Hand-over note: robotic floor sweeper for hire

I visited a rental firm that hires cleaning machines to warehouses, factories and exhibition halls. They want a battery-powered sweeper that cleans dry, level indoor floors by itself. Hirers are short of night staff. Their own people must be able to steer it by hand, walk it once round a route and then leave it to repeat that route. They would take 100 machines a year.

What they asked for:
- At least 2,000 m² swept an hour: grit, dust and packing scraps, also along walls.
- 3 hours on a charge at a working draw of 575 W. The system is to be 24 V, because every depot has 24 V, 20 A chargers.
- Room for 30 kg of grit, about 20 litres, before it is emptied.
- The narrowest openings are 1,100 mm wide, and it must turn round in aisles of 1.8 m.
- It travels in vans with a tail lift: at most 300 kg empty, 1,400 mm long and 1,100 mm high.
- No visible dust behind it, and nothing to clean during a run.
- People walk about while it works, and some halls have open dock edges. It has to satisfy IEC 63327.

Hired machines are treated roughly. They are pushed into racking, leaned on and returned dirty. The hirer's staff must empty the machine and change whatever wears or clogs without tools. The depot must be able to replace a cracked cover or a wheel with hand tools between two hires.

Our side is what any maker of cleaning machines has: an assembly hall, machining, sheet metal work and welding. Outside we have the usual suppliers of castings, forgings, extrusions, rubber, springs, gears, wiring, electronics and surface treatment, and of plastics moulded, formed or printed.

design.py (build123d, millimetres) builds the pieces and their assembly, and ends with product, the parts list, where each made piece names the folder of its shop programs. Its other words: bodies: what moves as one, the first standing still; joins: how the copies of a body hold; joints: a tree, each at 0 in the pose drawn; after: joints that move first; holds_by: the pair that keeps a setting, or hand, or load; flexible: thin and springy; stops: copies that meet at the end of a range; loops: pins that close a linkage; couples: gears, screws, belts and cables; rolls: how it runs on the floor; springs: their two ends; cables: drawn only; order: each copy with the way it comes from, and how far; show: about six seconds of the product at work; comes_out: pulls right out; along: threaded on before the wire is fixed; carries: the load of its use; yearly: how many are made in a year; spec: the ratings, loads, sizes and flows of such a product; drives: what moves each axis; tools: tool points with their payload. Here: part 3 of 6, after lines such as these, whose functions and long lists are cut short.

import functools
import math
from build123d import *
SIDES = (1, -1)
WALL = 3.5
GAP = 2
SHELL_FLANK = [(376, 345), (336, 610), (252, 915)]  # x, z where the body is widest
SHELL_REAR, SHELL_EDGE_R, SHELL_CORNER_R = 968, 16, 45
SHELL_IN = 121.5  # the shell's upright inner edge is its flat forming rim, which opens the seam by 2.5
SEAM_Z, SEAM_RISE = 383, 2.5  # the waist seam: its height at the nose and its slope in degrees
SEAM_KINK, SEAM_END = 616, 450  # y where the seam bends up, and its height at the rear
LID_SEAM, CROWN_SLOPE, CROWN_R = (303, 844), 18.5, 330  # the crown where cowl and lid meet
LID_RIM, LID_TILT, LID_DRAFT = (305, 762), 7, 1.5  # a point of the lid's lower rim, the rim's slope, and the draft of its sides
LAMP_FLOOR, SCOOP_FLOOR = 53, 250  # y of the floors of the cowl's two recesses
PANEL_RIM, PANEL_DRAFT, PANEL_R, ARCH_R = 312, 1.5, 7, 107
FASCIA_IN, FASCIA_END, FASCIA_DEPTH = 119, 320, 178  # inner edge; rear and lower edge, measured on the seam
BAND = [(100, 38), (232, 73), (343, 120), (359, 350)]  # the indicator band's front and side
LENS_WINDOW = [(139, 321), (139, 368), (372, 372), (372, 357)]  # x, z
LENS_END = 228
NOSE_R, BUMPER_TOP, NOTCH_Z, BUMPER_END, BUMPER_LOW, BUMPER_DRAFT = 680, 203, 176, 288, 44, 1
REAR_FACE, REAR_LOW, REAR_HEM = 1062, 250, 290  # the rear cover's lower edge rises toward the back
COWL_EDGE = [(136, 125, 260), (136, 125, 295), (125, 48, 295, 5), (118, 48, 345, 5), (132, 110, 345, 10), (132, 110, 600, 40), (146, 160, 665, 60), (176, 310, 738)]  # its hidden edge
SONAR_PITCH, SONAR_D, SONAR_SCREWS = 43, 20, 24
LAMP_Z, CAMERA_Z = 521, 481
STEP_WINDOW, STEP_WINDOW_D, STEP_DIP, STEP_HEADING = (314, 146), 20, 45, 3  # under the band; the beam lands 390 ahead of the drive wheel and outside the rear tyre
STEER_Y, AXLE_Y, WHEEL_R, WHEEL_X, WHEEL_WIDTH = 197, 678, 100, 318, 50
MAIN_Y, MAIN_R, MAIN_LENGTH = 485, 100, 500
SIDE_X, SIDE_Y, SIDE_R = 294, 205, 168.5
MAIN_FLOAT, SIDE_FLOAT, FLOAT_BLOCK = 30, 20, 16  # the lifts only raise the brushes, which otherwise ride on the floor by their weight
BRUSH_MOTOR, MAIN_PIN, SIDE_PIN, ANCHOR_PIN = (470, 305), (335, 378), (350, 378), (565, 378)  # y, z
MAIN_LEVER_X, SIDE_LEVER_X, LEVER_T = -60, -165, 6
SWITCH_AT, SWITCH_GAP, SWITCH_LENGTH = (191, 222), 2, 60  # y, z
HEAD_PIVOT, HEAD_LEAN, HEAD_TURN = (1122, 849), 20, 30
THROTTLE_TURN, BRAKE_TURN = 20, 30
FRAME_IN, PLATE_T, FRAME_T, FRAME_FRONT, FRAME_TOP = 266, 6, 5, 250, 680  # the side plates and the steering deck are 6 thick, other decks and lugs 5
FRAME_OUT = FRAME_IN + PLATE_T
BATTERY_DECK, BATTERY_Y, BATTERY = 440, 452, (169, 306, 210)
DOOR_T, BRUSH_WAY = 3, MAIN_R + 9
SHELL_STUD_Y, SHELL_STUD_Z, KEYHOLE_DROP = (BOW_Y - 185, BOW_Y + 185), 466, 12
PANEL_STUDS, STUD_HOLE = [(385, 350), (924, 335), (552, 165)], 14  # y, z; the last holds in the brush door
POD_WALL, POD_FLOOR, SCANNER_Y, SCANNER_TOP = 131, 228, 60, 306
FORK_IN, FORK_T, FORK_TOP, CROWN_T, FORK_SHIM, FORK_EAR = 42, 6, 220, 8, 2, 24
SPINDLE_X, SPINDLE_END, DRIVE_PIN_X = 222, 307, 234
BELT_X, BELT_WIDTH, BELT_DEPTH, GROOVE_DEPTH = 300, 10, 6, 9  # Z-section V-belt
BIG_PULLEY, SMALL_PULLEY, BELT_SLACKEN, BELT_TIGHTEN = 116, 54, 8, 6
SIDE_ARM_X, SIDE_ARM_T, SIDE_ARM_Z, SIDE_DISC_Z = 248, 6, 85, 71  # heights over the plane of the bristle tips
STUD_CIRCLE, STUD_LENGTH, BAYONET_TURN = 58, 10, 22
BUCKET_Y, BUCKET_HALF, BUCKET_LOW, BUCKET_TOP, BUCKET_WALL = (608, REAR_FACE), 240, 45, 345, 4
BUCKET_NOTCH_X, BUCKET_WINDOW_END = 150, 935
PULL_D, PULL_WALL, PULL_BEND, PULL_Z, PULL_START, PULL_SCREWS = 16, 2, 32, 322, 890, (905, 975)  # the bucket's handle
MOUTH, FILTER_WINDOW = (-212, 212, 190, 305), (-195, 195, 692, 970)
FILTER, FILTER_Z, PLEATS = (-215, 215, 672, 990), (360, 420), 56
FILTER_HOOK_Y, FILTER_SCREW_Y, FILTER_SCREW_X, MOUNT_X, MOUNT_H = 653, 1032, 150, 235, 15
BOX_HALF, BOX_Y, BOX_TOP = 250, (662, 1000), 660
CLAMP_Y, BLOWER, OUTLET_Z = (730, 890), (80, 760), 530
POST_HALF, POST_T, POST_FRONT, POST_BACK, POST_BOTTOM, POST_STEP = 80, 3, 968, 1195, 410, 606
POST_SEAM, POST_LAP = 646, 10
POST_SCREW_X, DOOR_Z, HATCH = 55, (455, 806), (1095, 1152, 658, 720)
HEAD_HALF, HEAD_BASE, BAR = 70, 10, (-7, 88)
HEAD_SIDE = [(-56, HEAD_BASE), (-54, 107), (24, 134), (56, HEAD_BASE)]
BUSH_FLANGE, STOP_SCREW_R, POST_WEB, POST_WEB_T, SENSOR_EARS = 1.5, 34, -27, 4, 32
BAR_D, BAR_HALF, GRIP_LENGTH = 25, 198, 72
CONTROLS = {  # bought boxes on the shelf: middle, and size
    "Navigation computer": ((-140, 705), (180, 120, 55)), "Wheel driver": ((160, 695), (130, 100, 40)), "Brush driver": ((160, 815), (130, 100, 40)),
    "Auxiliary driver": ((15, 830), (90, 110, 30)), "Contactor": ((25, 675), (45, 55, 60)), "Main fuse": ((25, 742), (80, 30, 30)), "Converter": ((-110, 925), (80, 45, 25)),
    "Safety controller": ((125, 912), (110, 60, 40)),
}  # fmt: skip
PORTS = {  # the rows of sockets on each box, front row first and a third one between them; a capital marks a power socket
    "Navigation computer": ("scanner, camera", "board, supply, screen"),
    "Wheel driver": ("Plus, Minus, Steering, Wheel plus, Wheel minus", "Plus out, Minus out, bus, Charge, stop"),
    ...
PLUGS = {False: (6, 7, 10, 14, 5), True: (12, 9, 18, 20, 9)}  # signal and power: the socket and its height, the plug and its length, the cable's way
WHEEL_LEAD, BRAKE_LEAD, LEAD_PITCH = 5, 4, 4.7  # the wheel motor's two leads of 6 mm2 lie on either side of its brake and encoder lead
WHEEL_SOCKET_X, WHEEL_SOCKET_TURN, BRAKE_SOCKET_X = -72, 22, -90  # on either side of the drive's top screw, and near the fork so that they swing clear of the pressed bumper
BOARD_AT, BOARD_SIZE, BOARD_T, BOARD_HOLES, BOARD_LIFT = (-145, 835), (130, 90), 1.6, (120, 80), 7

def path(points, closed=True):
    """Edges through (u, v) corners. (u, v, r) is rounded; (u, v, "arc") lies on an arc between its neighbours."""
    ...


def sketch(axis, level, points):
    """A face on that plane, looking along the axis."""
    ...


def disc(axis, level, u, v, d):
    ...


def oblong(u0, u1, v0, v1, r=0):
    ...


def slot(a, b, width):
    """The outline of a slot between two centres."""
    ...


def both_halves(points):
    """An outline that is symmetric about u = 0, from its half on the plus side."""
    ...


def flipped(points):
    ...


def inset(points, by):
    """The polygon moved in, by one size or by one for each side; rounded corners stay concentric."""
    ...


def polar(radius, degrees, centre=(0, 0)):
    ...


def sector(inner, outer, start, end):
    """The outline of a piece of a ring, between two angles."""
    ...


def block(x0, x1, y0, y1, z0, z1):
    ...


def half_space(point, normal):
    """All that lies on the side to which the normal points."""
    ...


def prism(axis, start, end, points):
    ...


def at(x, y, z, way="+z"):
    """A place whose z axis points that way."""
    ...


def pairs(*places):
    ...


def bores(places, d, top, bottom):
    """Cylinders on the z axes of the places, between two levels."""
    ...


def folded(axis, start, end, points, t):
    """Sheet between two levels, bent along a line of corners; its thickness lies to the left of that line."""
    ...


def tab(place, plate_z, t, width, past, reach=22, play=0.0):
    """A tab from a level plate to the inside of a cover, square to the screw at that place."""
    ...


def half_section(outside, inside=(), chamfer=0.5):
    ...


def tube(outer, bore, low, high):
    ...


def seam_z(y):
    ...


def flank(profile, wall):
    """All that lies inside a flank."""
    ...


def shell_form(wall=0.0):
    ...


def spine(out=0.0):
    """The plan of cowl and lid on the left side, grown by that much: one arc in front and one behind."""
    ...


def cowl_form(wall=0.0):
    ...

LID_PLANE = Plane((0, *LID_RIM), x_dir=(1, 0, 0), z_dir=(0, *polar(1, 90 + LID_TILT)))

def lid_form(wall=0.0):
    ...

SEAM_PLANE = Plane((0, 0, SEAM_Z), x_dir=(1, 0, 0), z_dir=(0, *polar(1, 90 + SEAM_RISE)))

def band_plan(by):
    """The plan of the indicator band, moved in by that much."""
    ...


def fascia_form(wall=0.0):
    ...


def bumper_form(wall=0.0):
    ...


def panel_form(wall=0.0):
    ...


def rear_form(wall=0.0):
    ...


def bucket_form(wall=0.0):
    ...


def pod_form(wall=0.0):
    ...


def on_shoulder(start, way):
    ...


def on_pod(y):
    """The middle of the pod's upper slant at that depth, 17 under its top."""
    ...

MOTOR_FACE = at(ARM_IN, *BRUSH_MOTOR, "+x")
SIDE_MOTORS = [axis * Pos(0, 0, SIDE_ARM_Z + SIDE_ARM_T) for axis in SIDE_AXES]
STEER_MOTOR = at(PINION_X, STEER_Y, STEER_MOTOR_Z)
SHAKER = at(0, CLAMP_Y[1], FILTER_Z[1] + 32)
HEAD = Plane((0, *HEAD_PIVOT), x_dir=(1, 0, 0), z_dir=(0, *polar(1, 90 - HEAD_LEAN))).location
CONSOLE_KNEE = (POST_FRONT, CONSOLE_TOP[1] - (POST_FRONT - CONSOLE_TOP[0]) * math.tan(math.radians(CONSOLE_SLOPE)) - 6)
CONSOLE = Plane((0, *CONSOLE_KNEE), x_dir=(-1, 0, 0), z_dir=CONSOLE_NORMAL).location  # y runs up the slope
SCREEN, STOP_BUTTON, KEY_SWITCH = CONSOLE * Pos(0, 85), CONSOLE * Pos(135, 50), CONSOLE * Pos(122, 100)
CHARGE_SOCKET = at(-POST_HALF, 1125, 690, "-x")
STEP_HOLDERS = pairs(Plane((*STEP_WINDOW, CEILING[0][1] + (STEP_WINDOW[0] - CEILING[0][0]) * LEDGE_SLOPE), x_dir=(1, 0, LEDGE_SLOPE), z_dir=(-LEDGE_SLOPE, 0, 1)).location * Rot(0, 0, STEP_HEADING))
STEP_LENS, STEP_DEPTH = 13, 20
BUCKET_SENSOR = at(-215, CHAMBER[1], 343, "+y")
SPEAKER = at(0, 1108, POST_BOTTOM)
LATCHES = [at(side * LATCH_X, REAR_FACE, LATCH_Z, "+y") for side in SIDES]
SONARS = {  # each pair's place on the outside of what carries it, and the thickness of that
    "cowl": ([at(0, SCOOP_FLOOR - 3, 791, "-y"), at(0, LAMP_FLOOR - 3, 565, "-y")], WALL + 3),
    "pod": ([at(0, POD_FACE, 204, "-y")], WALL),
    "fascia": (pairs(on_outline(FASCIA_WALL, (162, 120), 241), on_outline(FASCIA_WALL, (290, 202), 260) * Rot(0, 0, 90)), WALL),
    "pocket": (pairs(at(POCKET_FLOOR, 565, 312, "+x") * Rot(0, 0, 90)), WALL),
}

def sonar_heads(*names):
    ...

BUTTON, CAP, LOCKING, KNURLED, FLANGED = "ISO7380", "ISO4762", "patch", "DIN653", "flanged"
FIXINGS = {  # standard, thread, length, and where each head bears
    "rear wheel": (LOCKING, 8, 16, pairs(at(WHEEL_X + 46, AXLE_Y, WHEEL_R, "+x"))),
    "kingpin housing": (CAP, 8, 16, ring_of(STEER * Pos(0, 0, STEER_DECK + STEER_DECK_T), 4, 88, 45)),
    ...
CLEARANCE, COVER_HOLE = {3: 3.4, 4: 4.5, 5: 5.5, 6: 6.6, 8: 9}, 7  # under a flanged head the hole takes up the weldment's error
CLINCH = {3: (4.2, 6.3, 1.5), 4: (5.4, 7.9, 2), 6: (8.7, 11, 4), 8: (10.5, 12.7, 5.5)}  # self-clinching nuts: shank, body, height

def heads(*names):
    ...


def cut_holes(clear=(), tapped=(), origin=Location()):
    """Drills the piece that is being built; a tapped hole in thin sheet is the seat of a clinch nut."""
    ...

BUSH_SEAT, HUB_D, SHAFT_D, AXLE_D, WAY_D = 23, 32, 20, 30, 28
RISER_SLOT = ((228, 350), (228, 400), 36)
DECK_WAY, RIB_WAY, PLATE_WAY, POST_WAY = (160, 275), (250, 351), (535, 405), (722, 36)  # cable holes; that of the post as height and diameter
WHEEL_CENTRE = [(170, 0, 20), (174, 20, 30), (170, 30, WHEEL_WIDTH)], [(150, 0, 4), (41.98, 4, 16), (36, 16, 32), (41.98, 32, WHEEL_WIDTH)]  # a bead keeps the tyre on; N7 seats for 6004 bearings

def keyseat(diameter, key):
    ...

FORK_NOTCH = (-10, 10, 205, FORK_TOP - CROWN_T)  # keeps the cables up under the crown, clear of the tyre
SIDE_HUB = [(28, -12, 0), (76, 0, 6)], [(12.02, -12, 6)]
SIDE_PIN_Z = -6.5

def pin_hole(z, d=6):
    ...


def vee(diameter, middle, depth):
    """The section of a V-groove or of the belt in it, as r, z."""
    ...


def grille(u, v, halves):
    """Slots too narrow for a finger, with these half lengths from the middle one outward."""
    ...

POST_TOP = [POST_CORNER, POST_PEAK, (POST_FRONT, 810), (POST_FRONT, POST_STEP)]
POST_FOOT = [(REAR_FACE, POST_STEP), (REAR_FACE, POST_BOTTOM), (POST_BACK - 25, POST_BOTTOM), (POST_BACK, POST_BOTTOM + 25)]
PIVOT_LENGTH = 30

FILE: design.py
PIVOT_TUBE = [(HUB_D, -PIVOT_LENGTH, 0)], [(BUSH_SEAT, -PIVOT_LENGTH, 0)]
HEAD_SHAFT = [(19.98, -82, BUSH_FLANGE), (84, BUSH_FLANGE, HEAD_BASE)], [(10, -82, HEAD_BASE)]
COLLAR_Z, STOP_HEAD_R = -PIVOT_LENGTH - BUSH_FLANGE - 0.7, 5


def post_side():
    with BuildPart() as part:
        extrude(sketch("x", POST_HALF - POST_T, [*[(*p, 6) for p in POST_TOP[:3]], (POST_FRONT, POST_SEAM), (POST_BACK, POST_SEAM)]), POST_T)
    return part.part


def make_post_side_lower():
    """Laps inside the upper side, which makes the seam round the post."""
    front, top = POST_FRONT + POST_T + 1, POST_SEAM + POST_LAP
    with BuildPart() as part:
        extrude(sketch("x", POST_HALF - 2 * POST_T, [(front, top), (front, POST_STEP), *[(*p, 6 * (p[1] != POST_STEP)) for p in POST_FOOT], (POST_BACK, top)]), POST_T)
    return part.part


def make_post_side():
    """The right one, with the charging socket's panel hole."""
    with BuildPart() as part:
        add(post_side())
        add(bores([CHARGE_SOCKET], 22.4, 0, -2 * POST_HALF), mode=Mode.SUBTRACT)
    return part.part


def make_post_side_left():
    with BuildPart() as part:
        add(post_side())
        extrude(sketch("x", POST_HALF - POST_T, inset(oblong(*HATCH, 18), 14)), POST_T, mode=Mode.SUBTRACT)
        cut_holes(tapped=["hatch"])
    return part.part


def make_hatch():
    with BuildPart() as part:
        extrude(sketch("x", POST_HALF, oblong(*HATCH, 6)), 2)
        cut_holes(clear=["hatch"])
    return part.part


def make_post_top():
    """A screw's head runs in its curved slot and stops the handle."""
    half, wide = POST_HALF - POST_T, STOP_HEAD_R + 0.3
    end = HEAD_TURN - math.degrees(0.25 / STOP_SCREW_R)
    rails = [[polar(STOP_SCREW_R + out, 90 + turn * end) for turn in (-1, 0, 1)] for out in (wide, -wide)]
    tips = [polar(wide, 90 + side * (end + 90), polar(STOP_SCREW_R, 90 + side * end)) for side in SIDES]
    stop = [rails[0][0], (*rails[0][1], "arc"), rails[0][2], (*tips[0], "arc"), rails[1][2], (*rails[1][1], "arc"), rails[1][0], (*tips[1], "arc")]
    with BuildPart() as part:
        add(folded("x", -half, half, [(POST_BACK, DOOR_Z[1] - 12), *POST_TOP], POST_T))
        add([*bores([HEAD], HUB_D + 0.3, 1, -POST_T - 1), HEAD * prism("z", -POST_T - 1, 1, stop)], mode=Mode.SUBTRACT)
        extrude(disc("y", POST_FRONT, 0, *POST_WAY), POST_T, mode=Mode.SUBTRACT)
        cut_holes(clear=["post top"], tapped=["post door"])
    return part.part


def make_post_web():
    """Holds the pivot tube's lower end against a lean on one grip."""
    with BuildPart() as part:
        extrude(sketch("z", POST_WEB, oblong(POST_T - POST_HALF, POST_HALF - POST_T, -32, 32)), POST_WEB_T)
        extrude(disc("z", POST_WEB, 0, 0, HUB_D + 0.3), POST_WEB_T, mode=Mode.SUBTRACT)
        cut_holes(tapped=["angle sensor"], origin=HEAD)
    return part.part

def make_post_foot():
    half = POST_HALF - 2 * POST_T
    with BuildPart() as part:
        add(folded("x", -half, half, [*POST_FOOT, (POST_BACK, DOOR_Z[0] + 12)], POST_T))
        with Locations(SPEAKER), GridLocations(12, 12, 7, 4):  # speaker grille
            Cylinder(3.5, 10, mode=Mode.SUBTRACT)
        cut_holes(clear=["post foot", "speaker"], tapped=["post door"])
    return part.part


def make_post_door():
    with BuildPart() as part:
        extrude(sketch("y", POST_BACK, both_halves([(POST_HALF - POST_T, DOOR_Z[0] - 12, 5), (POST_HALF - POST_T, POST_SEAM), (POST_HALF, POST_SEAM), (POST_HALF, DOOR_Z[1] + 12, 5)])), 2)
        cut_holes(clear=["post door"])
    return part.part


def make_console():
    """The slanted panel fills the lid's open end."""
    peak = (CONSOLE * Pos(0, 178)).position
    with BuildPart() as part:
        add(folded("x", -206, 206, [(POST_FRONT, 588), CONSOLE_KNEE, (peak.Y, peak.Z)], 2))
        add(CONSOLE * prism("z", -3, 1, both_halves([(0, 176, "arc"), (206, 66), (230, 66), (230, 200)])), mode=Mode.SUBTRACT)
        add(SCREEN * prism("z", -3, 1, oblong(-83, 83, -50, 50, 3)), mode=Mode.SUBTRACT)
        add(bores([STOP_BUTTON, KEY_SWITCH], 22.4, 1, -3), mode=Mode.SUBTRACT)  # 22 mm panel holes
        extrude(disc("y", POST_FRONT - 2, 0, *POST_WAY), 2, mode=Mode.SUBTRACT)
        cut_holes(clear=["console", "post top", "hinge"], tapped=["screen"])
    return part.part


def make_pivot_tube():
    with BuildPart() as part:
        revolve(half_section(*PIVOT_TUBE), Axis.Z)
    return part.part


def make_head_shaft():
    with BuildPart() as part:
        revolve(half_section(*HEAD_SHAFT), Axis.Z)
        cut_holes(tapped=["head", "head stop"], origin=HEAD)
    return part.part


def make_head_base():
    """The floor, with a lip at each end for the cover."""
    front, _, _, rear = inset(HEAD_SIDE, [2, 2, 2, 0])
    lips = [Vector(a) + (Vector(HEAD_SIDE[top]) - Vector(HEAD_SIDE[low])).normalized() * 27 for a, low, top in ((front[:2], 0, 1), (rear[:2], 3, 2))]
    with BuildPart() as part:
        add(folded("x", -HEAD_HALF + 3, HEAD_HALF - 3, [lips[0], front[:2], rear[:2], lips[1]], 3))
        Hole(7)
        cut_holes(clear=["head"], tapped=["head cover"], origin=HEAD)
    return part.part


BAR_SEAT = 28


def make_head_side():
    with BuildPart() as part:
        extrude(sketch("x", HEAD_HALF - 3, [(*p, 4) for p in HEAD_SIDE]), 3)
        extrude(disc("x", HEAD_HALF - 3, *BAR, BAR_SEAT), 3, mode=Mode.SUBTRACT)
    return part.part


def make_head_side_left():
    with BuildPart() as part:
        add(make_head_side())
        cut_holes(clear=["throttle"], origin=HEAD)
    return part.part


KEYPAD = at(0, (HEAD_SIDE[1][0] + HEAD_SIDE[2][0]) / 2, (HEAD_SIDE[1][1] + HEAD_SIDE[2][1]) / 2, (0, HEAD_SIDE[1][1] - HEAD_SIDE[2][1], HEAD_SIDE[2][0] - HEAD_SIDE[1][0]))


def make_head_cover():
    ends = [Vector(HEAD_SIDE[low]) + (Vector(HEAD_SIDE[top]) - Vector(HEAD_SIDE[low])).normalized() * 3 for low, top in ((3, 2), (0, 1))]
    with BuildPart() as part:
        add(folded("x", -HEAD_HALF + 3.3, HEAD_HALF - 3.3, [ends[0], HEAD_SIDE[2], HEAD_SIDE[1], ends[1]], 2))
        add(bores([KEYPAD], 12, 1, -3), mode=Mode.SUBTRACT)
        cut_holes(clear=["head cover"], origin=HEAD)
    return part.part


BAR_WALL, BAR_GROUND = 2, 24.8  # the tube is ground, so that it passes through its bushes and the throttle with its coat on


def make_handlebar():
    """It is twisted to drive forward or back; let go, it springs to the middle and the machine stops."""
    with BuildPart() as part:
        add(tube(BAR_GROUND, BAR_D - 2 * BAR_WALL, -BAR_HALF + 3, BAR_HALF - 3))
    return part.part


def make_pod_bracket():
    wall = POD_WALL + 2
    with BuildPart() as part:
        add(folded("x", -30, 30, [(wall, 280), (wall, SCANNER_TOP + 2), (SCANNER_Y - 22, SCANNER_TOP + 2)], 2))
        extrude(sketch("y", POD_WALL, both_halves([(42, POD_FLOOR + 4), (116, POD_FLOOR + 4, 2), (116, 292, 3), (62, 303), (34, 303), (34, 300), (30, 300)])), 2)
        for side in SIDES:
            add(folded("x", *sorted((side * 52, side * 84)), [(wall - 16, POD_FLOOR), (wall, POD_FLOOR), (wall, POD_FLOOR + 12)], 2))
            extrude(sketch("z", POD_FLOOR, [(side * x, y) for x, y in ((52, 48), (62, 48), (84, 117), (84, wall - 10), (52, wall - 10))]), 2)
        for place in pairs(on_pod(80)):
            add(tab(place, POD_FLOOR, 2, 62, 7, 15))
        cut_holes(clear=["pod bracket", "scanner"], tapped=["pod"])
    return part.part


def make_control_board():
    with BuildPart() as part:
        extrude(sketch("z", 0, oblong(-BOARD_SIZE[0] / 2, BOARD_SIZE[0] / 2, -BOARD_SIZE[1] / 2, BOARD_SIZE[1] / 2)), BOARD_T)
        with GridLocations(*BOARD_HOLES, 2, 2):
            Hole(1.6)
    return part.part


# ---------------------------------------------------------------- covers: formed over their inner form, then trimmed
# A trim is the plane that faces the router, the outline of the waste on it, and the level where the cut ends.

FRONT_VIEW, REAR_VIEW = Plane.XZ, Plane((0, 0, 0), x_dir=(-1, 0, 0), z_dir=(0, 1, 0))
LEFT_VIEW, RIGHT_VIEW = Plane.YZ, Plane((0, 0, 0), x_dir=(0, -1, 0), z_dir=(-1, 0, 0))
TOP_VIEW, UNDER_VIEW = Plane.XY, Plane((0, 0, 0), x_dir=(1, 0, 0), z_dir=(0, 0, -1))


def leaning_view(degrees):
    """The view from above, leaning toward the nose."""
    return Plane((0, 0, 0), x_dir=(1, 0, 0), z_dir=(0, *polar(1, 90 + degrees)))


def seen_from(view, points):
    return [(view.to_local_coords(Vector(p[:3])).X, view.to_local_coords(Vector(p[:3])).Y, *p[3:]) for p in points]


def both_sides(points, rise, level):
    """One trim from each side, seen from so many degrees above; the points lie on the left wall."""
    views = [Plane((0, 0, 0), x_dir=(0, side, 0), z_dir=(side * polar(1, rise)[0], 0, polar(1, rise)[1])) for side in SIDES]
    return [(view, seen_from(view, [(side * x, *rest) for x, *rest in points]), level) for side, view in zip(SIDES, views)]


def cover(form, keep, trims=(), holes=(), wall=WALL):
    """The wall of a form within what the forming frame keeps, less its trims and holes."""
    with BuildPart() as part:
        add(form())
        add(keep, mode=Mode.INTERSECT)
        add(form(wall), mode=Mode.SUBTRACT)
        for view, outline, level in trims:
            extrude(sketch(view, level, outline), 1200, mode=Mode.SUBTRACT)
        if holes:
            add([bore for places, d in holes for bore in bores(places, d, 1, -wall - 1)], mode=Mode.SUBTRACT)
    return part.part


def left(places):
    return [place for place in places if place.position.X > 0]


def sunk(places, depth):
    return [place * Pos(0, 0, -depth) for place in places]


def shell_trims():
    """In the frame of the waist seam, on which the shell stands."""
    rear, edge, y = leaning_view(-35 - SEAM_RISE), [], SHELL_REAR
    level = lambda points: [(*SEAM_PLANE.to_local_coords(Vector(p[:3])), *p[3:]) for p in points]
    seam = Wire(path(spine(GAP + 0.5), closed=False))
    for station in (52, 64, 85, 125, 190, 290, 400, 560, 750, 850, 940):
        x = seam.distance_to_with_closest_points(Edge.make_line((0, station), (300, station)))[1].X
        edge.append((*on_shoulder((x, station, 1000), (0, 0, -1)).position, "arc" if len(edge) % 2 else 0))
    edge = seen_from(TOP_VIEW, level(edge))
    return [
        (rear, seen_from(rear, level([(x, 925, 868), (x, y, 585, 30), (338, y, 478, 30), (338, y, 390), (60, y, 390), (60, 890, 935)])), 560),
        (LEFT_VIEW, seen_from(LEFT_VIEW, level([(0, SEAM_KINK, seam_z(SEAM_KINK)), (0, y + 10, SEAM_END + 1), (0, y + 10, 380), (0, SEAM_KINK - 30, 380), (0, SEAM_KINK - 30, seam_z(SEAM_KINK) - 3.5)])), 325),
        (TOP_VIEW, [*edge, (60, edge[-1][1]), (60, edge[0][1])], 150),
    ]


def level_shell_form(wall=0.0):
    return SEAM_PLANE.to_local_coords(shell_form(wall))


SHELL_HOLES = [([SEAM_PLANE.location.inverse() * place for place in left(heads("shell front", "shell top"))], COVER_HOLE)]


@functools.cache
def make_side_shell_left():
    return cover(level_shell_form, block(SHELL_IN, 400, 0, 1100, 0, 600), shell_trims(), SHELL_HOLES)


def make_side_shell_right():
    return mirror(make_side_shell_left(), Plane.YZ)


LAMP_SLOT = ((-22, LAMP_Z), (22, LAMP_Z))
COWL_TRIMS = [
    (UNDER_VIEW, [(-33, -42), (33, -42), (33, -125), (160, -125), (160, -330), (-160, -330), (-160, -125), (-33, -125)], -292),
    *both_sides([*COWL_EDGE, (176, 330, COWL_EDGE[-1][2]), (176, 330, COWL_EDGE[0][2])], 20, 200),
    (FRONT_VIEW, slot(*LAMP_SLOT, 31), -LAMP_FLOOR - 8),
    (FRONT_VIEW, [(33, 250), (33, 290, 5), (-33, 290, 5), (-33, 250)], -50),  # the scanner's notch
]
COWL_HOLES = [
    (heads("cowl low", "cowl high"), COVER_HOLE), (sunk(heads("sonar cowl", "top plate", "headlight"), 3), CLEARANCE[3]),
    (sunk(sonar_heads("cowl"), 3), SONAR_D + 1), ([at(0, LAMP_FLOOR, CAMERA_Z, "-y")], 23),
]  # fmt: skip


@functools.cache
def make_cowl():
    return cover(cowl_form, block(-300, 300, 0, LID_SEAM[0] - 1, 0, 1000), COWL_TRIMS, COWL_HOLES)


LID_WINDOW = [(*(CONSOLE * Pos(-x, up, 3)).position, kind) for x, up, kind in ((0, 181, "arc"), (200, 78, 0), (210.5, 68, 10), (210.5, -40, 0))]  # round the console
LID_FRONT = [(0, LID_SEAM[0] + 1, LID_SEAM[1], "arc"), (220, LID_SEAM[0] + 1, LID_RIM[1]), (220, 240, LID_RIM[1])]
LID_TRIMS = [(TOP_VIEW, both_halves(seen_from(LID_PLANE, outline)), -20) for outline in (LID_FRONT, LID_WINDOW)]


def level_lid_form(wall=0.0):
    """The lid's form as it lies on its rim."""
    return LID_PLANE.to_local_coords(lid_form(wall))


@functools.cache
def make_lid():
    return cover(level_lid_form, block(-300, 300, -10, 720, 0, 300), LID_TRIMS)


SEAM_VIEW = leaning_view(90 + SEAM_RISE)
FASCIA_TRIMS = [
    (SEAM_VIEW, seen_from(SEAM_VIEW, [(x, y, z, r) for (x, z), y, r in zip(LENS_WINDOW, (46, 46, 130, 130), (5, 5, 0, 0))]), -142),
    (LEFT_VIEW, [(112, 353.5), (LENS_END, 360, 4.5), (LENS_END, 377, 4.5), (112, 370.5)], 332),
]
FASCIA_HOLES = [
    (left(heads("fascia side", "fascia front")), COVER_HOLE), (left(heads("sonar fascia")), CLEARANCE[3]), (left(sonar_heads("fascia")), SONAR_D + 1), ([STEP_HOLDERS[0] * Rot(180, 0, 0)], STEP_WINDOW_D),
]  # fmt: skip


@functools.cache
def make_fascia_left():
    return cover(fascia_form, SEAM_PLANE * block(FASCIA_IN, 400, 0, FASCIA_END, -FASCIA_DEPTH, -GAP), FASCIA_TRIMS, FASCIA_HOLES)


def make_fascia_right():
    return mirror(make_fascia_left(), Plane.YZ)


LENS_T, LENS_LAP = 2, 6


LENS_HEIGHTS = [(315, 374), (348, 377), (352, 381)]  # lower and upper edge at its inner end, its corner and its tail


def lens_line(depth):
    """A face of the lens in plan, so far behind the fascia: the band's front, a short flat, its corner and its side."""
    front, corner, side = sorted((e for e in band_plan(WALL + 0.1 + depth).edges() if (e @ 0.5).X > 150 and (e @ 0.5).Y < 300), key=lambda e: (e @ 0.5).Y)
    centre, tail = tuple(front.arc_center)[:2], side.vertices().sort_by(Axis.Y)
    angle = lambda x: -math.degrees(math.acos((x - centre[0]) / (front.radius + depth)))
    start, end = angle(LENS_WINDOW[0][0] - LENS_LAP), angle(BAND[2][0] - SHELL_EDGE_R)
    flat, along = Vector(polar(front.radius, end, centre)), (Vector(tail[1]) - Vector(tail[0])).normalized()
    way, last = Vector(polar(1, end + 90)), Vector(tail[0]) + along * (LENS_END + LENS_LAP - corner.arc_center.Y)
    knee = flat + way * ((last - flat).cross(along).Z / way.cross(along).Z)
    return [polar(front.radius, start, centre), (*polar(front.radius, (start + end) / 2, centre), "arc"), (flat.X, flat.Y), (knee.X, knee.Y, corner.radius), (last.X, last.Y)]


@functools.cache
def make_indicator_lens_left():
    line = lens_line(0)
    with BuildPart() as part:
        extrude(sketch("z", 300, line + lens_line(LENS_T)[::-1]), 100)
        for k, way in ((0, -1), (1, 1)):
            a, b, c = (Vector(*mark[:2], heights[k]) for mark, heights in zip((line[0], line[3], line[4]), LENS_HEIGHTS))
            normal = (b - a).cross(c - a).normalized()
            add(half_space(a, normal * math.copysign(1, normal.Z * way)), mode=Mode.SUBTRACT)
    return part.part


def make_indicator_lens_right():
    return mirror(make_indicator_lens_left(), Plane.YZ)


POCKET_HOLES = [(left(heads("sonar pocket")), CLEARANCE[3]), (left(sonar_heads("pocket")), SONAR_D + 1)]
PANEL_HOLES = [(heads("panel"), COVER_HOLE), *POCKET_HOLES]


def side_panel(holes):
    return cover(panel_form, block(PANEL_RIM, 400, 0, 1100, 0, 600), holes=holes)


def make_side_panel_left():
    return side_panel(PANEL_HOLES)


def make_side_panel_right():
    """It has no screws: it is pulled off its three grommets by hand, for the main brush."""
    return mirror(side_panel(POCKET_HOLES), Plane.YZ)


def stud_place(inside, x, y, z):
    """On the frame, looking out to the left, and turned so that the cover's inside leans toward local y; with it the place where the stud meets that inside."""
    spot, normal = max(inside.find_intersection_points(Axis((x, y, z), (1, 0, 0))), key=lambda found: found[0].X)
    place = Plane((x, y, z), x_dir=normal.cross(Vector(1, 0, 0)), z_dir=(1, 0, 0)).location
    return place, place.inverse() * at(*spot, normal)


def stud(foot, nose):
    """A hollow cone that is bonded inside a cover."""
    reach = foot.position.Z + 5
    with BuildPart() as part:
        revolve(sketch("y", 0, [(0, nose[0][1]), *nose, (11, reach - 16), (16, reach - 11), (16, reach), (8, reach), (6, 10), (0, 10)]), Axis.Z)
        add(foot * block(-30, 30, -30, 30, -0.15, 30), mode=Mode.SUBTRACT)
    return part.part


SHELL_STUD_SEATS = [stud_place(flank(SHELL_FLANK, WALL), FRAME_OUT, y, SHELL_STUD_Z) for y in SHELL_STUD_Y]
PANEL_STUD_SEATS = [stud_place(panel_form(WALL), x, *spot) for x, spot in zip((FRAME_OUT, FRAME_OUT, FRAME_OUT + DOOR_T), PANEL_STUDS)]


def make_shell_stud():
    """Its head drops behind the side plate's keyhole."""
    under = -PLATE_T - 0.3
    return stud(SHELL_STUD_SEATS[0][1], [(6, under - 4), (8, under - 3), (8, under), (5, under), (5, 0.3), (9, 0.3)])


def panel_stud(k, sheet):
    """Its barb, ramped both ways, snaps through a grommet in a sheet of that thickness."""
    lip = -sheet - 1.5
    return stud(PANEL_STUD_SEATS[k][1], [(3.5, lip - 4.5), (5.7, lip - 1.2), (4.95, lip), (4.95, 2), (9, 2)])


def make_panel_stud_front():
    return panel_stud(0, PLATE_T)


def make_panel_stud_rear():
    return panel_stud(1, PLATE_T)


def make_door_stud():
    return panel_stud(2, DOOR_T)


BUMPER_CHAMFER = [(110, 30), (140, BUMPER_LOW + 3), (185, 65), (400, 174), (400, 30)]
BUMPER_ARCH = [(88, 30), (88, 132), (110, 149, 12), (205, 130, 50), (258, 75, 20), (300, 75), (300, 30)]
BUMPER_TRIMS = [
    (TOP_VIEW, both_halves([(95, 72, 10), (160, 140, 10), (280, 164, 10), (286, 236, 10), (340, 272, 8), (340, 320)]), NOTCH_Z - 8),
    *both_sides([(350, *point) for point in BUMPER_ARCH], -30, 215),
    (FRONT_VIEW, BUMPER_CHAMFER, -112),
    (FRONT_VIEW, flipped(BUMPER_CHAMFER), -112),
]
BUMPER_HOLES = [(heads("bumper wall", "bumper notch"), COVER_HOLE)]


@functools.cache
def make_bumper_cover():
    return cover(bumper_form, block(-400, 400, -10, BUMPER_END, BUMPER_LOW, 300), BUMPER_TRIMS, BUMPER_HOLES)


REAR_RIM = SHELL_REAR + 6
REAR_SLANT = [(950, 200), (950, REAR_LOW - 2), (REAR_FACE - 10, REAR_HEM), (1090, REAR_HEM), (1090, 200)]
REAR_TRIMS = [
    *both_sides([(350, *point) for point in REAR_SLANT], 0, 330),
    (REAR_VIEW, both_halves([(340, 200), (340, REAR_HEM), (FRAME_IN + GAP, REAR_HEM), (FRAME_IN + GAP, BUCKET_TOP + 5, 10)]), REAR_FACE - 30),
]
REAR_HOLES = [(heads("rear cover"), COVER_HOLE), (sunk(heads("post foot"), POST_T), CLEARANCE[6]), (LATCHES, CLEARANCE[8])]


@functools.cache
def make_rear_cover():
    return cover(rear_form, block(-400, 400, REAR_RIM, 1100, REAR_LOW, 700), REAR_TRIMS, REAR_HOLES)


BUCKET_TRIMS = [(TOP_VIEW, oblong(*FILTER_WINDOW[:3], BUCKET_WINDOW_END, 15), BUCKET_TOP - 10), (FRONT_VIEW, oblong(*MOUTH, 12), -BUCKET_Y[0] - 10)]
BUCKET_HOLES = [(sunk(heads("bucket handle"), PULL_D), CLEARANCE[6])]


@functools.cache
def make_bucket():
    return cover(bucket_form, block(-300, 300, 500, 1100, 0, 400), BUCKET_TRIMS, BUCKET_HOLES, BUCKET_WALL)


def make_sensor_pod():
    return cover(pod_form, block(-200, 200, 0, 200, 0, 300), holes=[(heads("pod", "sonar pod"), CLEARANCE[3]), (sonar_heads("pod"), SONAR_D + 1)])


def make_top_plate():
    with BuildPart() as part:
        extrude(sketch("y", SCOOP_FLOOR - 3, both_halves([(43, 769, 14), (52, 813, 5)])), 3)
        add(bores(sonar_heads("cowl"), SONAR_D + 1, 1, -4), mode=Mode.SUBTRACT)
        cut_holes(clear=["sonar cowl", "top plate"])
    return part.part


def make_lamp_plate():
    with BuildPart() as part:
        extrude(sketch("y", LAMP_FLOOR - 3, both_halves([(47, 459, 16), (49, 591, 16)])), 3)
        extrude(sketch("y", LAMP_FLOOR - 3, slot(*LAMP_SLOT, 31)), 3, mode=Mode.SUBTRACT)
        extrude(disc("y", LAMP_FLOOR - 3, 0, CAMERA_Z, 23), 3, mode=Mode.SUBTRACT)
        add(bores(sonar_heads("cowl"), SONAR_D + 1, 1, -4), mode=Mode.SUBTRACT)
        cut_holes(clear=["sonar cowl", "headlight"])
    return part.part


# ---------------------------------------------------------------- standard parts

SCREW_HEADS = {BUTTON: {3: (5.7, 1.65), 4: (7.6, 2.2), 5: (9.5, 2.75), 6: (10.5, 3.3), 8: (14, 4.4)}, CAP: {3: (5.5, 3), 4: (7, 4), 5: (8.5, 5), 6: (10, 6), 8: (13, 8)}}
SOCKETS = {BUTTON: {3: 2, 4: 2.5, 5: 3, 6: 4, 8: 5}, CAP: {3: 2.5, 4: 3, 5: 4, 6: 5, 8: 6}}
PITCH = {3: 0.5, 4: 0.7, 5: 0.8, 6: 1, 8: 1.25, 12: 1, 16: 1.5, 22: 1.5}
SHOULDER_SCREWS = {6: (10, 4.5, 3, 5, 9.5), 8: (13, 5.5, 4, 6, 11), 10: (16, 7, 5, 8, 13)}  # ISO 7379: head, its height, socket, thread, its length
BEARINGS = {6205: (25, 33.6, 52, 15), 6004: (20, 27, 42, 12), 6002: (15, 20.4, 32, 9)}  # bore, between the rings, outside, width


def hexagon(flats, low, high):
    return prism("z", low, high, [polar(flats / math.sqrt(3), 60 * k) for k in range(6)])


def rod(d, low, high, x=0, y=0):
    return Solid.make_cylinder(d / 2, high - low, Plane((x, y, low)))


def screw(standard, d, length):
    if standard == KNURLED:
        return Part() + [rod(d, -length, 0), rod(4 * d, 0, 5)]
    if standard == FLANGED:
        return screw(BUTTON, d, length) + rod(11.8, 0, 0.9)
    standard = BUTTON if standard == LOCKING else standard
    (head, height), socket = SCREW_HEADS[standard][d], SOCKETS[standard][d]
    crown = [(head / 2, 0.15 * height), (0.4 * head, 0.6 * height, "arc"), (0.62 * socket, height)] if standard == BUTTON else [(head / 2, 0.9 * height), (0.45 * head, height)]
    with BuildPart() as part:
        revolve(sketch("y", 0, [(0, -length), (0.38 * d, -length), (d / 2, 0.12 * d - length), (d / 2, 0), (head / 2, 0), *crown, (0, height)]), Axis.Z)
        add(hexagon(socket, 0.35 * height, height), mode=Mode.SUBTRACT)
    return part.part


def set_screw(d, length):
    with BuildPart() as part:
        revolve(sketch("y", 0, [(0, -length), (0.38 * d, -length), (d / 2, 0.12 * d - length), (d / 2, 0), (0, 0)]), Axis.Z)
        add(hexagon(d / 2, -3, 0), mode=Mode.SUBTRACT)
    return part.part


def nut(d, flats, height):
    with BuildPart() as part:
        add(hexagon(flats, 0, height))
        Hole(d / 2)
    return part.part


def lock_nut(d):
    flats, steel, height = {3: (5.5, 2.4, 4), 5: (8, 4.7, 6.2), 6: (10, 5.2, 7), 8: (13, 6.8, 9.2)}[d]
    with BuildPart() as part:
        add([hexagon(flats, 0, steel), rod(0.94 * flats, steel, height)])
        Hole(d / 2)
    return part.part


def clinch_nut(d, serration=0):
    shank, body, height = CLINCH[d]
    with BuildPart() as part:
        add([tube(shank + serration, d, -0.9, 0), tube(body, d, 0, height)])
    return part.part


def spring_pin(d, length):
    """As fitted, without its slot; free, it is 0.4 to 0.7 over its hole."""
    with BuildPart() as part:
        revolve(half_section([(d + 0.06, 0, length)], [(0.6 * d, 0, length)], chamfer=d / 20), Axis.Z)
    return part.part


def grommet(hole, sheet, lip=0.8):
    """A rubber grommet; its origin is the face of the sheet from which it is pushed in."""
    with BuildPart() as part:
        add([tube(hole + 6, hole - 4, 0, 2), tube(hole + 0.4, hole - 4, -sheet, 0), *[tube(hole + 2 * lip, hole - 4, -sheet - 1.5, -sheet)] * (lip > 0)])
    return part.part


def edge_trim():
    """Lines a slot of the battery deck."""
    a, b, width = RISER_SLOT
    ends = [(0, y - (a[1] + b[1]) / 2) for y in (a[1], b[1])]
    with BuildPart() as part:
        for grown, low, thickness in ((6, 0, 1.5), (0.4, -FRAME_T, FRAME_T), (1.6, -FRAME_T - 1.5, 1.5)):
            extrude(sketch("z", low, slot(*ends, width + grown)), thickness)
        extrude(sketch("z", -10, slot(*ends, width - 3)), 20, mode=Mode.SUBTRACT)
    return part.part


def fork_grommet():
    with BuildPart() as part:
        extrude(sketch("x", -FORK_IN - FORK_T, inset(oblong(*FORK_NOTCH), -0.2)), FORK_T)
        extrude(sketch("x", -FORK_IN - FORK_T - 2, inset(oblong(*FORK_NOTCH), -3)), 2)
        extrude(sketch("x", -FORK_IN, inset(oblong(*FORK_NOTCH), [-0.8, -0.8, 0, -0.8])), 1.5)
        extrude(sketch("x", -60, slot(*[(side * LEAD_PITCH, sum(FORK_NOTCH[2:]) / 2) for side in SIDES], WHEEL_LEAD + 0.4)), 30, mode=Mode.SUBTRACT)
    return part.part


def cable_clip():
    with BuildPart() as part:
        add([block(-5, 5, -5, 13, 0, 1.5), *bores([at(0, 13, 4, "+x")], 8, 5, -5)])
        add([rod(CLEARANCE[4], 0, 2), *bores([at(0, 13, 4, "+x")], 5.2, 5, -5)], mode=Mode.SUBTRACT)
    return part.part


def cable_tie(width, near, far):
    """A screwed saddle with its tie drawn up round a bundle of that width, which lies between two distances from the saddle's foot."""
    bundle = oblong(-width / 2, width / 2, near, far, 4)
    with BuildPart() as part:
        add([block(-6, 6, -6, 15, 0, 3), block(-4, 4, -3, 3, 3, near), prism("y", -3, 3, inset(bundle, -1.5))])
        add([prism("y", -3, 3, bundle), rod(CLEARANCE[3], 0, 3, y=10)], mode=Mode.SUBTRACT)
    return part.part


CLIP_Z = -HUB_D - 0.8


def clevis_pin():
    """Its origin is the underside of its head."""
    with BuildPart() as part:
        revolve(half_section([(5.96, -HUB_D - 4, 0), (10, 0, 2)]), Axis.Z)
        add(bores([at(0, 0, CLIP_Z, "+x")], 1.6, 4, -4), mode=Mode.SUBTRACT)
    return part.part


def r_clip():
    """Its straight leg passes the pin, and its waved leg clasps it."""
    line = Wire(path([(9, 0), (-16, 0), (-19, 3, "arc"), (-16, 6), (-10, 6, 3), (-4.2, 1, 1), (0, 5.1, 3.6), (4.2, 1, 1), (8, 5)], closed=False))
    with BuildPart() as part:
        sweep(disc("x", 9, 0, CLIP_Z, 1.2), Pos(0, 0, CLIP_Z) * line)
    return part.part


def keyed_round(d, low, high):
    return prism("z", low, high, [polar(d / 2, 40), (-d / 2, 0, "arc"), polar(d / 2, -40)])


def plug(power):
    """Its contacts and its catch are left out"""
    bore, depth, d, length, way = PLUGS[power]
    with BuildPart() as part:
        add(tube(d, way, 0, length))
        add(keyed_round(bore - 0.1, 0, depth), mode=Mode.SUBTRACT)
    return part.part


def port_places(name):
    """A box's sockets by their names."""
    (width, length, height), rows = CONTROLS[name][1], [row.split(", ") for row in PORTS[name]]
    levels = (16 - length / 2, length / 2 - 16, 0) if rows[1:] else (0,)
    return {word: Pos((k + 0.5) * width / len(row) - width / 2, v, height) for row, v in zip(rows, levels) for k, word in enumerate(row)}


UNIT_SOCKETS = {  # the keyed sockets of the bought units, and whether each is a power socket
    **{name: [(place, word[0].isupper()) for word, place in port_places(name).items()] for name in CONTROLS},
    "Sonar": [(place, False) for place in pairs(at(34, 0, -11, "+x"))],
    "Wheel drive": [(Rot(0, 0, side * WHEEL_SOCKET_TURN) * at(0, 50, x, "+y"), power) for side, x, power in ((1, BRAKE_SOCKET_X, False), (1, WHEEL_SOCKET_X, True), (-1, WHEEL_SOCKET_X, True))],
    "Brush motor": [(at(0, 0, -160, "-z"), True)], "Steering motor": [(at(0, 0, 150), True)], "Blower": [(at(-48, 0, -58, "-x"), True)],
    **{
        name: [(place, False)]
        for name, place in {
            "Step sensor": at(0, 9, -STEP_DEPTH, "-z"), "Bucket sensor": at(0, 9, -STEP_DEPTH, "-z"), "Bumper switch": at(0, 0, -SWITCH_LENGTH, "-z"), "Indicator lamp": at(0, 6, 12, "+y"),
            "Headlight": at(-20, 0, -22, "-z"), "Camera": at(0, 0, -40, "-z"), "Laser scanner": at(-15, 25, -16, "+y"), "Side gearmotor": at(0, 70, 45), "Lift actuator": at(-21, -20, 37, "-x"),
            "Shaker motor": at(0, 0, 72), "Speaker": at(0, 0, 34), "Angle sensor": at(0, -23, POST_WEB - 36, "-y"),
            "Throttle": at(*polar(29, 207), -22, "-z"), "Touch screen": at(0, 0, -24, "-z"),
        }.items()
    },
}  # fmt: skip


def sockets(name):
    return [place * keyed_round(PLUGS[power][0], -1, PLUGS[power][1]) for place, power in UNIT_SOCKETS[name]]


def inner_ring(number):
    bore, between, _, width = BEARINGS[number]
    return Part() + [tube(between, bore, 0, width), tube(between + 4, bore, width / 3, 2 * width / 3)]


def outer_ring(number):
    _, between, outside, width = BEARINGS[number]
    return Part() + tube(outside, between + 0.04, 0, width) - rod(between + 4.04, width / 3 - 0.01, 2 * width / 3 + 0.01)


BUSH_PRESS, BUSH_PLAY = 0.08, 0.08  # pressed into its seat, a bush closes by its oversize, to a bore of E10


def flanged_bush(bore, seat, flange, thickness, length):
    """As it is sold, before it is pressed in. Its origin is the flange's underside."""
    free = bore + BUSH_PLAY + BUSH_PRESS
    with BuildPart() as part:
        add([tube(seat + BUSH_PRESS, free, thickness - length, 0), tube(flange, free, 0, thickness)])
    return part.part


def parallel_key(diameter, key, height):
    width, depth, low, high = key
    return prism("x", diameter / 2 - depth, diameter / 2 - depth + height, slot((0, low + width / 2), (0, high - width / 2), width))


def circlip(groove, outside):
    with BuildPart() as part:
        add(tube(outside, groove[0], groove[1], groove[1] + 1.2))
        add(block(-outside, 0, -1.5, 1.5, *groove[1:]), mode=Mode.SUBTRACT)
    return part.part


COLLAR_TAP = [{"male": False, "d": 6, "pitch": 1, "from": [0, 16, -7], "to": [0, 9, -7]}]


def set_collar():
    with BuildPart() as part:
        add(tube(32, 20.02, -14, 0))
        add(tapped(COLLAR_TAP), mode=Mode.SUBTRACT)
    return part.part


def shoulder_screw(d, length):
    head, height, socket, size, tail = SHOULDER_SCREWS[d]
    with BuildPart() as part:
        add([rod(head, 0, height), rod(d - 0.03, -length, 0), rod(size, -length - tail, -length)])
        add(hexagon(socket, 2, height), mode=Mode.SUBTRACT)
    return part.part


def gland():
    with BuildPart() as part:
        add([rod(16, -8, 0), hexagon(19, 0, 3.5), rod(15.2, 3.5, 5.5), rod(21.2, 5.5, 22), rod(16, 22, 25)])
        Hole(4.5)
    return part.part


def drilled_for(name, origin, count, depth):
    """The tapped holes that a bought unit at that place has for the first screws of a group."""
    _, d, length, places = FIXINGS[name]
    ends = [[list((origin.inverse() * place * Pos(0, 0, z)).position) for z in (depth - length, -length - 2)] for place in places[:count]]
    return [{"male": False, "d": d, "pitch": PITCH[d], "from": a, "to": b} for a, b in ends]


def tapped(threads):
    return [Solid.make_cylinder(t["d"] / 2, math.dist(t["from"], t["to"]), Plane(t["from"], z_dir=Vector(t["to"]) - Vector(t["from"]))) for t in threads]


def thread(d, start, end, male=True):
    return [{"male": male, "d": d, "pitch": PITCH[d], "from": [0, 0, start], "to": [0, 0, end]}]


def shaft_with_flat(d, low, high, flat, flat_end):
    with BuildPart() as part:
        add(rod(d, low, high))
        add(block(flat, d, -d, d, *sorted((flat_end, low if abs(low) > abs(high) else high))), mode=Mode.SUBTRACT)
    return part.part


def keyed_shaft(d, low, high, key):
    with BuildPart() as part:
        add(rod(d, low, high))
        add(keyseat(d, key), mode=Mode.SUBTRACT)
    return part.part


MOUNT_THREADS = thread(5, 0, -6) + thread(5, MOUNT_H, MOUNT_H - 7.5, False)


def rubber_mount():
    with BuildPart() as part:
        add([rod(15, 0, MOUNT_H), rod(5, -6, 0)])
        add(tapped(MOUNT_THREADS[1:]), mode=Mode.SUBTRACT)
    return part.part


# ---------------------------------------------------------------- bought drives

DRIVE_AXIS = at(0, STEER_Y, WHEEL_R, "+x")
TYRE_WIDTH, TREAD_BLOCKS = 70, 18
STEERING_KEY, MOTOR_KEY = (4, 2.5, -29, -7), (5, 3, 7, 27)  # on the motors' shafts: width, depth, from, to
BRUSH_MOTOR_TAPS = drilled_for("brush motor", MOTOR_FACE, 4, 10)
SIDE_MOTOR_TAPS = drilled_for("side motor", SIDE_MOTORS[0], 3, 7)

BLOWER_TOP = at(*BLOWER, BOX_TOP - 2)
BLOWER_TAPS = drilled_for("blower", BLOWER_TOP, 4, 8)
ACTUATOR_TUBE, ACTUATOR_ROD, CLEVIS, CLEVIS_DEPTH = 148, 150, 20, 50  # from 200 to 260 between its pins
LIFTS = [("main", "brush arms", MAIN_LEVER_X, MAIN_PIN, MAIN_FLOAT), ("side", "side arms", SIDE_LEVER_X, SIDE_PIN, -SIDE_FLOAT)]
BRAKE_END, BRAKE_LEVER = 110, (172, 188)  # the lever's two edges, in degrees
ANCHORS = [at(x, *ANCHOR_PIN, "-y") for x in (MAIN_LEVER_X, SIDE_LEVER_X)]


def wheel_drive():
    """Motor on the right, ribbed gear case and brake on the left of the wheel."""
    right, left = -FORK_IN - FORK_T, FORK_IN + FORK_T + FORK_SHIM
    with BuildPart() as part:
        revolve(half_section([(84, -155, -132), (100, -132, right - 6), (140, right - 6, right), (60, right, left), (140, left, left + 6), (80, left + 6, BRAKE_END)], chamfer=1), Axis.Z)
        rib = prism("y", -1.5, 1.5, [(39, left + 6), (66, left + 6), (39, left + 32)])
        add([*[rib.rotate(Axis.Z, 15 + 30 * k) for k in range(12)], *sockets("Wheel drive")])
        extrude(sketch("z", BRAKE_END, sector(28, 38, BRAKE_LEVER[1] + BRAKE_TURN, BRAKE_LEVER[0] + 360)), 6)
        add(rod(12.06, BRAKE_END - 10, BRAKE_END), mode=Mode.SUBTRACT)
        cut_holes(clear=["wheel drive"], origin=DRIVE_AXIS)
    return part.part


def brake_lever():
    """Pushed down, it latches the brake open, so that the machine can be rolled without power."""
    with BuildPart() as part:
        add([rod(12, BRAKE_END - 10, BRAKE_END + 6), rod(24, BRAKE_END + 0.1, BRAKE_END + 6)])
        extrude(sketch("z", BRAKE_END + 0.1, sector(8, 62, *BRAKE_LEVER)), 5.9)
    return part.part


def drive_wheel():
    half = TYRE_WIDTH / 2
    with BuildPart() as part:
        revolve(sketch("y", 0, [(30.05, -half), (WHEEL_R, -half, 8), (WHEEL_R, half, 8), (30.05, half)]), Axis.Z)
        groove = prism("x", WHEEL_R - 4, WHEEL_R + 1, [(-12, -half), (8, 0), (-12, half), (-7, half), (13, 0), (-7, -half)])
        add([groove.rotate(Axis.Z, (k + 0.5) * 360 / TREAD_BLOCKS) for k in range(TREAD_BLOCKS)], mode=Mode.SUBTRACT)
    return part.part


TYRE_BORE, GRIP_BORE, SLEEVE_BORE = 166, 24.2, 19.4  # rubber grips by some 3 per cent of stretch


def rear_tyre():
    with BuildPart() as part:
        revolve(sketch("y", 0, [(TYRE_BORE / 2, 0), (WHEEL_R, 0, 9), (WHEEL_R, WHEEL_WIDTH, 9), (TYRE_BORE / 2, WHEEL_WIDTH)]), Axis.Z)
        add(rod(TYRE_BORE + 4, *WHEEL_CENTRE[0][1][1:]), mode=Mode.SUBTRACT)
    return part.part


def steering_motor():
    with BuildPart() as part:
        extrude(sketch("z", 0, oblong(-30, 30, -30, 30, 4)), 6)
        revolve(half_section([(40, -3, 6), (56, 6, 62), (52, 62, 132), (44, 132, 150)], chamfer=1), Axis.Z)
        add(sockets("Steering motor"))
        add(rod(12.06, -3, 24), mode=Mode.SUBTRACT)
        cut_holes(clear=["steering motor"], origin=STEER_MOTOR)
    return part.part


def brush_motor():
    with BuildPart() as part:
        revolve(half_section([(90, -160, 0)], chamfer=3), Axis.Z)
        add(sockets("Brush motor"))
        add([rod(14.06, -28, 0), *tapped(BRUSH_MOTOR_TAPS)], mode=Mode.SUBTRACT)
    return part.part


def side_gearmotor():
    with BuildPart() as part:
        revolve(half_section([(24, -SIDE_ARM_T, 0), (62, 0, 36)], chamfer=1), Axis.Z)
        add(bores([at(0, 15, 23, "+y")], 44, 98, 0))
        add(sockets("Side gearmotor"))
        add([rod(12.06, -SIDE_ARM_T, 24), *tapped(SIDE_MOTOR_TAPS)], mode=Mode.SUBTRACT)
    return part.part


def side_gearmotor_shaft():
    hub = SIDE_DISC_Z - SIDE_ARM_Z - SIDE_ARM_T
    with BuildPart() as part:
        add(rod(12, hub + SIDE_HUB[0][0][1], 24))
        add(pin_hole(hub + SIDE_PIN_Z, 4), mode=Mode.SUBTRACT)
    return part.part


def clevis_cut(z, low, high):
    return [block(-LEVER_T / 2 - 0.3, LEVER_T / 2 + 0.3, -20, 20, low, high), *bores([at(0, 0, z, "+x")], 8, 20, -20)]


def actuator():
    with BuildPart() as part:
        extrude(sketch("x", -CLEVIS / 2, [(-10, -10, 9), (10, -10, 9), (10, 18), (-10, 18)]), CLEVIS)
        extrude(sketch("z", 18, slot((0, 0), (0, -41), 42)), 38)
        add([rod(30, 56, ACTUATOR_TUBE), rod(38, 56, 135, y=-41), *sockets("Lift actuator")])
        add([rod(CLEVIS + 0.1, 45, ACTUATOR_TUBE), *clevis_cut(0, -10, 17)], mode=Mode.SUBTRACT)
    return part.part


def actuator_rod():
    with BuildPart() as part:
        add(rod(CLEVIS, -ACTUATOR_ROD, 11))
        add(clevis_cut(0, -CLEVIS_DEPTH, 11), mode=Mode.SUBTRACT)
    return part.part


VOLUTE_Z = OUTLET_Z - BOX_TOP + 2


def blower():
    reach = BLOWER[1] - BOX_Y[0] - 2
    outlet = at(0, 0, VOLUTE_Z, "-y")
    with BuildPart() as part:
        revolve(half_section([(136, VOLUTE_Z - 35, VOLUTE_Z + 35), (96, VOLUTE_Z + 35, -12), (130, -12, 0)], chamfer=2), Axis.Z)
        add([*bores([outlet], 60, reach, 40), *bores([outlet], 76, reach, reach - 3)])
        add(sockets("Blower"))
        add([rod(130, VOLUTE_Z - 32, VOLUTE_Z + 32), rod(10.06, VOLUTE_Z, VOLUTE_Z + 56), *bores([outlet], 55, reach, 0), *tapped(BLOWER_TAPS)], mode=Mode.SUBTRACT)
        extrude([sketch("z", VOLUTE_Z - 35, outline) for outline in grille(0, 0, (33, 31, 26, 12))], 3, mode=Mode.SUBTRACT)
    return part.part


def impeller():
    with BuildPart() as part:
        add([rod(116, VOLUTE_Z + 24, VOLUTE_Z + 26), rod(10, VOLUTE_Z + 26, VOLUTE_Z + 56)])
        blade = prism("z", VOLUTE_Z - 26, VOLUTE_Z + 24, [(32, 0), (33, -1.2), (55, 16), (54, 17.2)])
        add([blade.rotate(Axis.Z, 30 * k) for k in range(12)])
    return part.part


def shaker_motor():
    with BuildPart() as part:
        extrude(sketch("z", 0, oblong(-28, 28, -28, 28, 4)), 4)
        revolve(half_section([(42, 0, 72)], chamfer=1.5), Axis.Z)
        add(sockets("Shaker motor"))
        add(rod(6.06, 0, 14), mode=Mode.SUBTRACT)
        cut_holes(clear=["shaker"], origin=SHAKER)
    return part.part


def v_belt():
    centres, span = [(MAIN_Y, MAIN_R), BRUSH_MOTOR], math.dist((MAIN_Y, MAIN_R), BRUSH_MOTOR)
    way = math.degrees(math.atan2(BRUSH_MOTOR[1] - MAIN_R, BRUSH_MOTOR[0] - MAIN_Y))
    half = math.degrees(math.acos((BIG_PULLEY - SMALL_PULLEY) / 2 / span))
    section = lambda centre, d, angle: at(0, *centre, "+x") * Rot(0, 0, angle) * sketch("y", 0, vee(d, BELT_X, BELT_DEPTH))
    with BuildPart() as part:
        for centre, d, start, wrap in zip(centres, (BIG_PULLEY, SMALL_PULLEY), (way + half, way - half), (360 - 2 * half, 2 * half)):
            revolve(section(centre, d, start), Axis((0, *centre), (1, 0, 0)), wrap)
        for side in SIDES:
            extrude(section(centres[0], BIG_PULLEY, way + side * half), span * math.sin(math.radians(half)), dir=(0, *polar(1, way + side * (half - 90))))
    return part.part


# ---------------------------------------------------------------- bought brushes, filter and batteries

BRUSH_ROWS, TUFTS, TERMINAL_Y, POST_FUSE_HEIGHT = 6, 56, 115, 40
TERMINAL_TAPS = [{"male": False, "d": 8, "pitch": PITCH[8], "from": [0, side * TERMINAL_Y, BATTERY[2] + 10], "to": [0, side * TERMINAL_Y, BATTERY[2] - 4]} for side in SIDES]


def main_brush():
    half = MAIN_LENGTH / 2
    with BuildPart() as part:
        add(tube(72, 60, -half, half))
        row = sketch("z", -half, [(34, -2.5), polar(MAIN_R, -4), (MAIN_R, 0, "arc"), polar(MAIN_R, 4), (34, 2.5)])
        row = Solid.extrude_linear_with_rotation(row, (0, 0, -half), (0, 0, MAIN_LENGTH), 360 / BRUSH_ROWS)
        add([row.rotate(Axis.Z, k * 360 / BRUSH_ROWS) for k in range(BRUSH_ROWS)])
        add([block(-4.2, 4.2, -37, 37, *sorted((side * (DRIVE_PIN_X - 5), side * half))) for side in SIDES], mode=Mode.SUBTRACT)
    return part.part


BAYONET_ENTRY, BAYONET_SLOT, FINGER_T, FINGER_SLIT, PIP_D, PIP_HEIGHT = 11, 6.2, 3, 1.2, 3, 0.6
FINGER_TIP, PIP_AT, FINGER_ROOT = 4, 18, 36  # degrees from a keyhole's entry


def side_brush():
    """Two rings of tufts that fan out from a dished block. It is pushed up over the hub's studs and turned until they snap past the pips on the sprung outer walls of its keyholes."""
    top, web, pitch = SIDE_DISC_Z, SIDE_DISC_Z - STUD_LENGTH + 0.3, STUD_CIRCLE / 2
    wall, back = pitch + BAYONET_SLOT / 2, pitch + BAYONET_SLOT / 2 + FINGER_T
    with BuildPart() as part:
        revolve(sketch("y", 0, [(14.15, top), (66, top, 4), (78, top - 12), (58, top - 30), (46, top - 18), (42, web), (14.15, web)]), Axis.Z)
        for root, tip, radii, shift in (((69, 0, top - 14), SIDE_R - 11.5, (3.2, 6.6), 0), ((59, 0, top - 23), SIDE_R - 33, (2.7, 6), 0.5)):
            way = Vector(tip, 0, 0) - Vector(root)
            tuft = Solid.make_cone(*radii, way.length + 12, Plane(root, z_dir=way)) & block(0, 200, -20, 20, 0, 100)
            add([tuft.rotate(Axis.Z, (k + shift) * 360 / TUFTS) for k in range(TUFTS)])
        for angle in (270, 30, 150):
            ends = [rod(BAYONET_SLOT, web, top, *polar(pitch, angle + side * BAYONET_TURN)) for side in SIDES]
            slits = ((wall - BAYONET_SLOT, wall, BAYONET_TURN), (wall - FINGER_SLIT, wall, FINGER_ROOT), (back, back + FINGER_SLIT, FINGER_ROOT), (wall, back, FINGER_TIP))
            add([prism("z", web, top, sector(inner, outer, angle - half, angle + half)) for inner, outer, half in slits], mode=Mode.SUBTRACT)
            add([rod(BAYONET_ENTRY, web, top, *polar(pitch, angle)), *ends], mode=Mode.SUBTRACT)
            add([rod(PIP_D, web, top, *polar(wall - PIP_HEIGHT + PIP_D / 2, angle + side * PIP_AT)) for side in SIDES])
    return part.part


def pleated_filter():
    (x0, x1, y0, y1), rim = FILTER, 20
    folds = [(x0 + rim - 1 + k * (x1 - x0 - 2 * rim + 2) / (2 * PLEATS), FILTER_Z[1] - 6 if k % 2 else FILTER_Z[0] + 1) for k in range(2 * PLEATS + 1)]
    with BuildPart() as part:
        extrude(sketch("z", FILTER_Z[0], oblong(*FILTER, 4)), FILTER_Z[1] - FILTER_Z[0])
        extrude(sketch("z", FILTER_Z[0], inset(oblong(*FILTER), rim)), FILTER_Z[1] - FILTER_Z[0], mode=Mode.SUBTRACT)
        extrude(sketch("y", y0 + rim, folds + [(x, z + 1.5) for x, z in folds[::-1]]), y1 - y0 - 2 * rim)
        chamfer(part.faces().sort_by(Axis.Z)[-1].outer_wire().edges(), 1.5)
    return part.part


def battery():
    width, length, height = BATTERY
    with BuildPart() as part:
        extrude(sketch("z", 0, oblong(-width / 2, width / 2, -length / 2, length / 2, 6)), height)
        chamfer(part.edges().filter_by(Plane.XY), 3)
        add([rod(20, height, height + 10, y=side * TERMINAL_Y) for side in SIDES])
        add(tapped(TERMINAL_TAPS), mode=Mode.SUBTRACT)
    return part.part


def terminal_boot():
    """Its origin is the top of the post; the cable's lug and its screw are left out"""
    return Part() + [tube(30, 19.6, -10, 0), tube(30, 8.4, 0, 12)]


def post_fuse():
    return Part() + [tube(34, 20.5, -9.5, 0), rod(34, 0, POST_FUSE_HEIGHT), rod(8, -10, 0)]


# ---------------------------------------------------------------- bought electrics and fittings

SONAR_PLACES = [place * Pos(0, 0, -thickness) for places, thickness in SONARS.values() for place in places]
SONAR_TAPS = drilled_for("sonar pod", SONARS["pod"][0][0] * Pos(0, 0, -WALL), 2, 10 - WALL)
SCANNER = at(0, SCANNER_Y, SCANNER_TOP)
SCANNER_TAPS = drilled_for("scanner", SCANNER, 2, 6)
HEADLIGHT = at(0, LAMP_FLOOR + WALL, LAMP_Z, "-y")
HEADLIGHT_TAPS = drilled_for("headlight", HEADLIGHT, 2, 9 - WALL)
CAMERA = at(0, LAMP_FLOOR - 3, CAMERA_Z, "-y")
BUCKET_SENSOR_TAPS = drilled_for("bucket sensor", BUCKET_SENSOR, 2, 6)
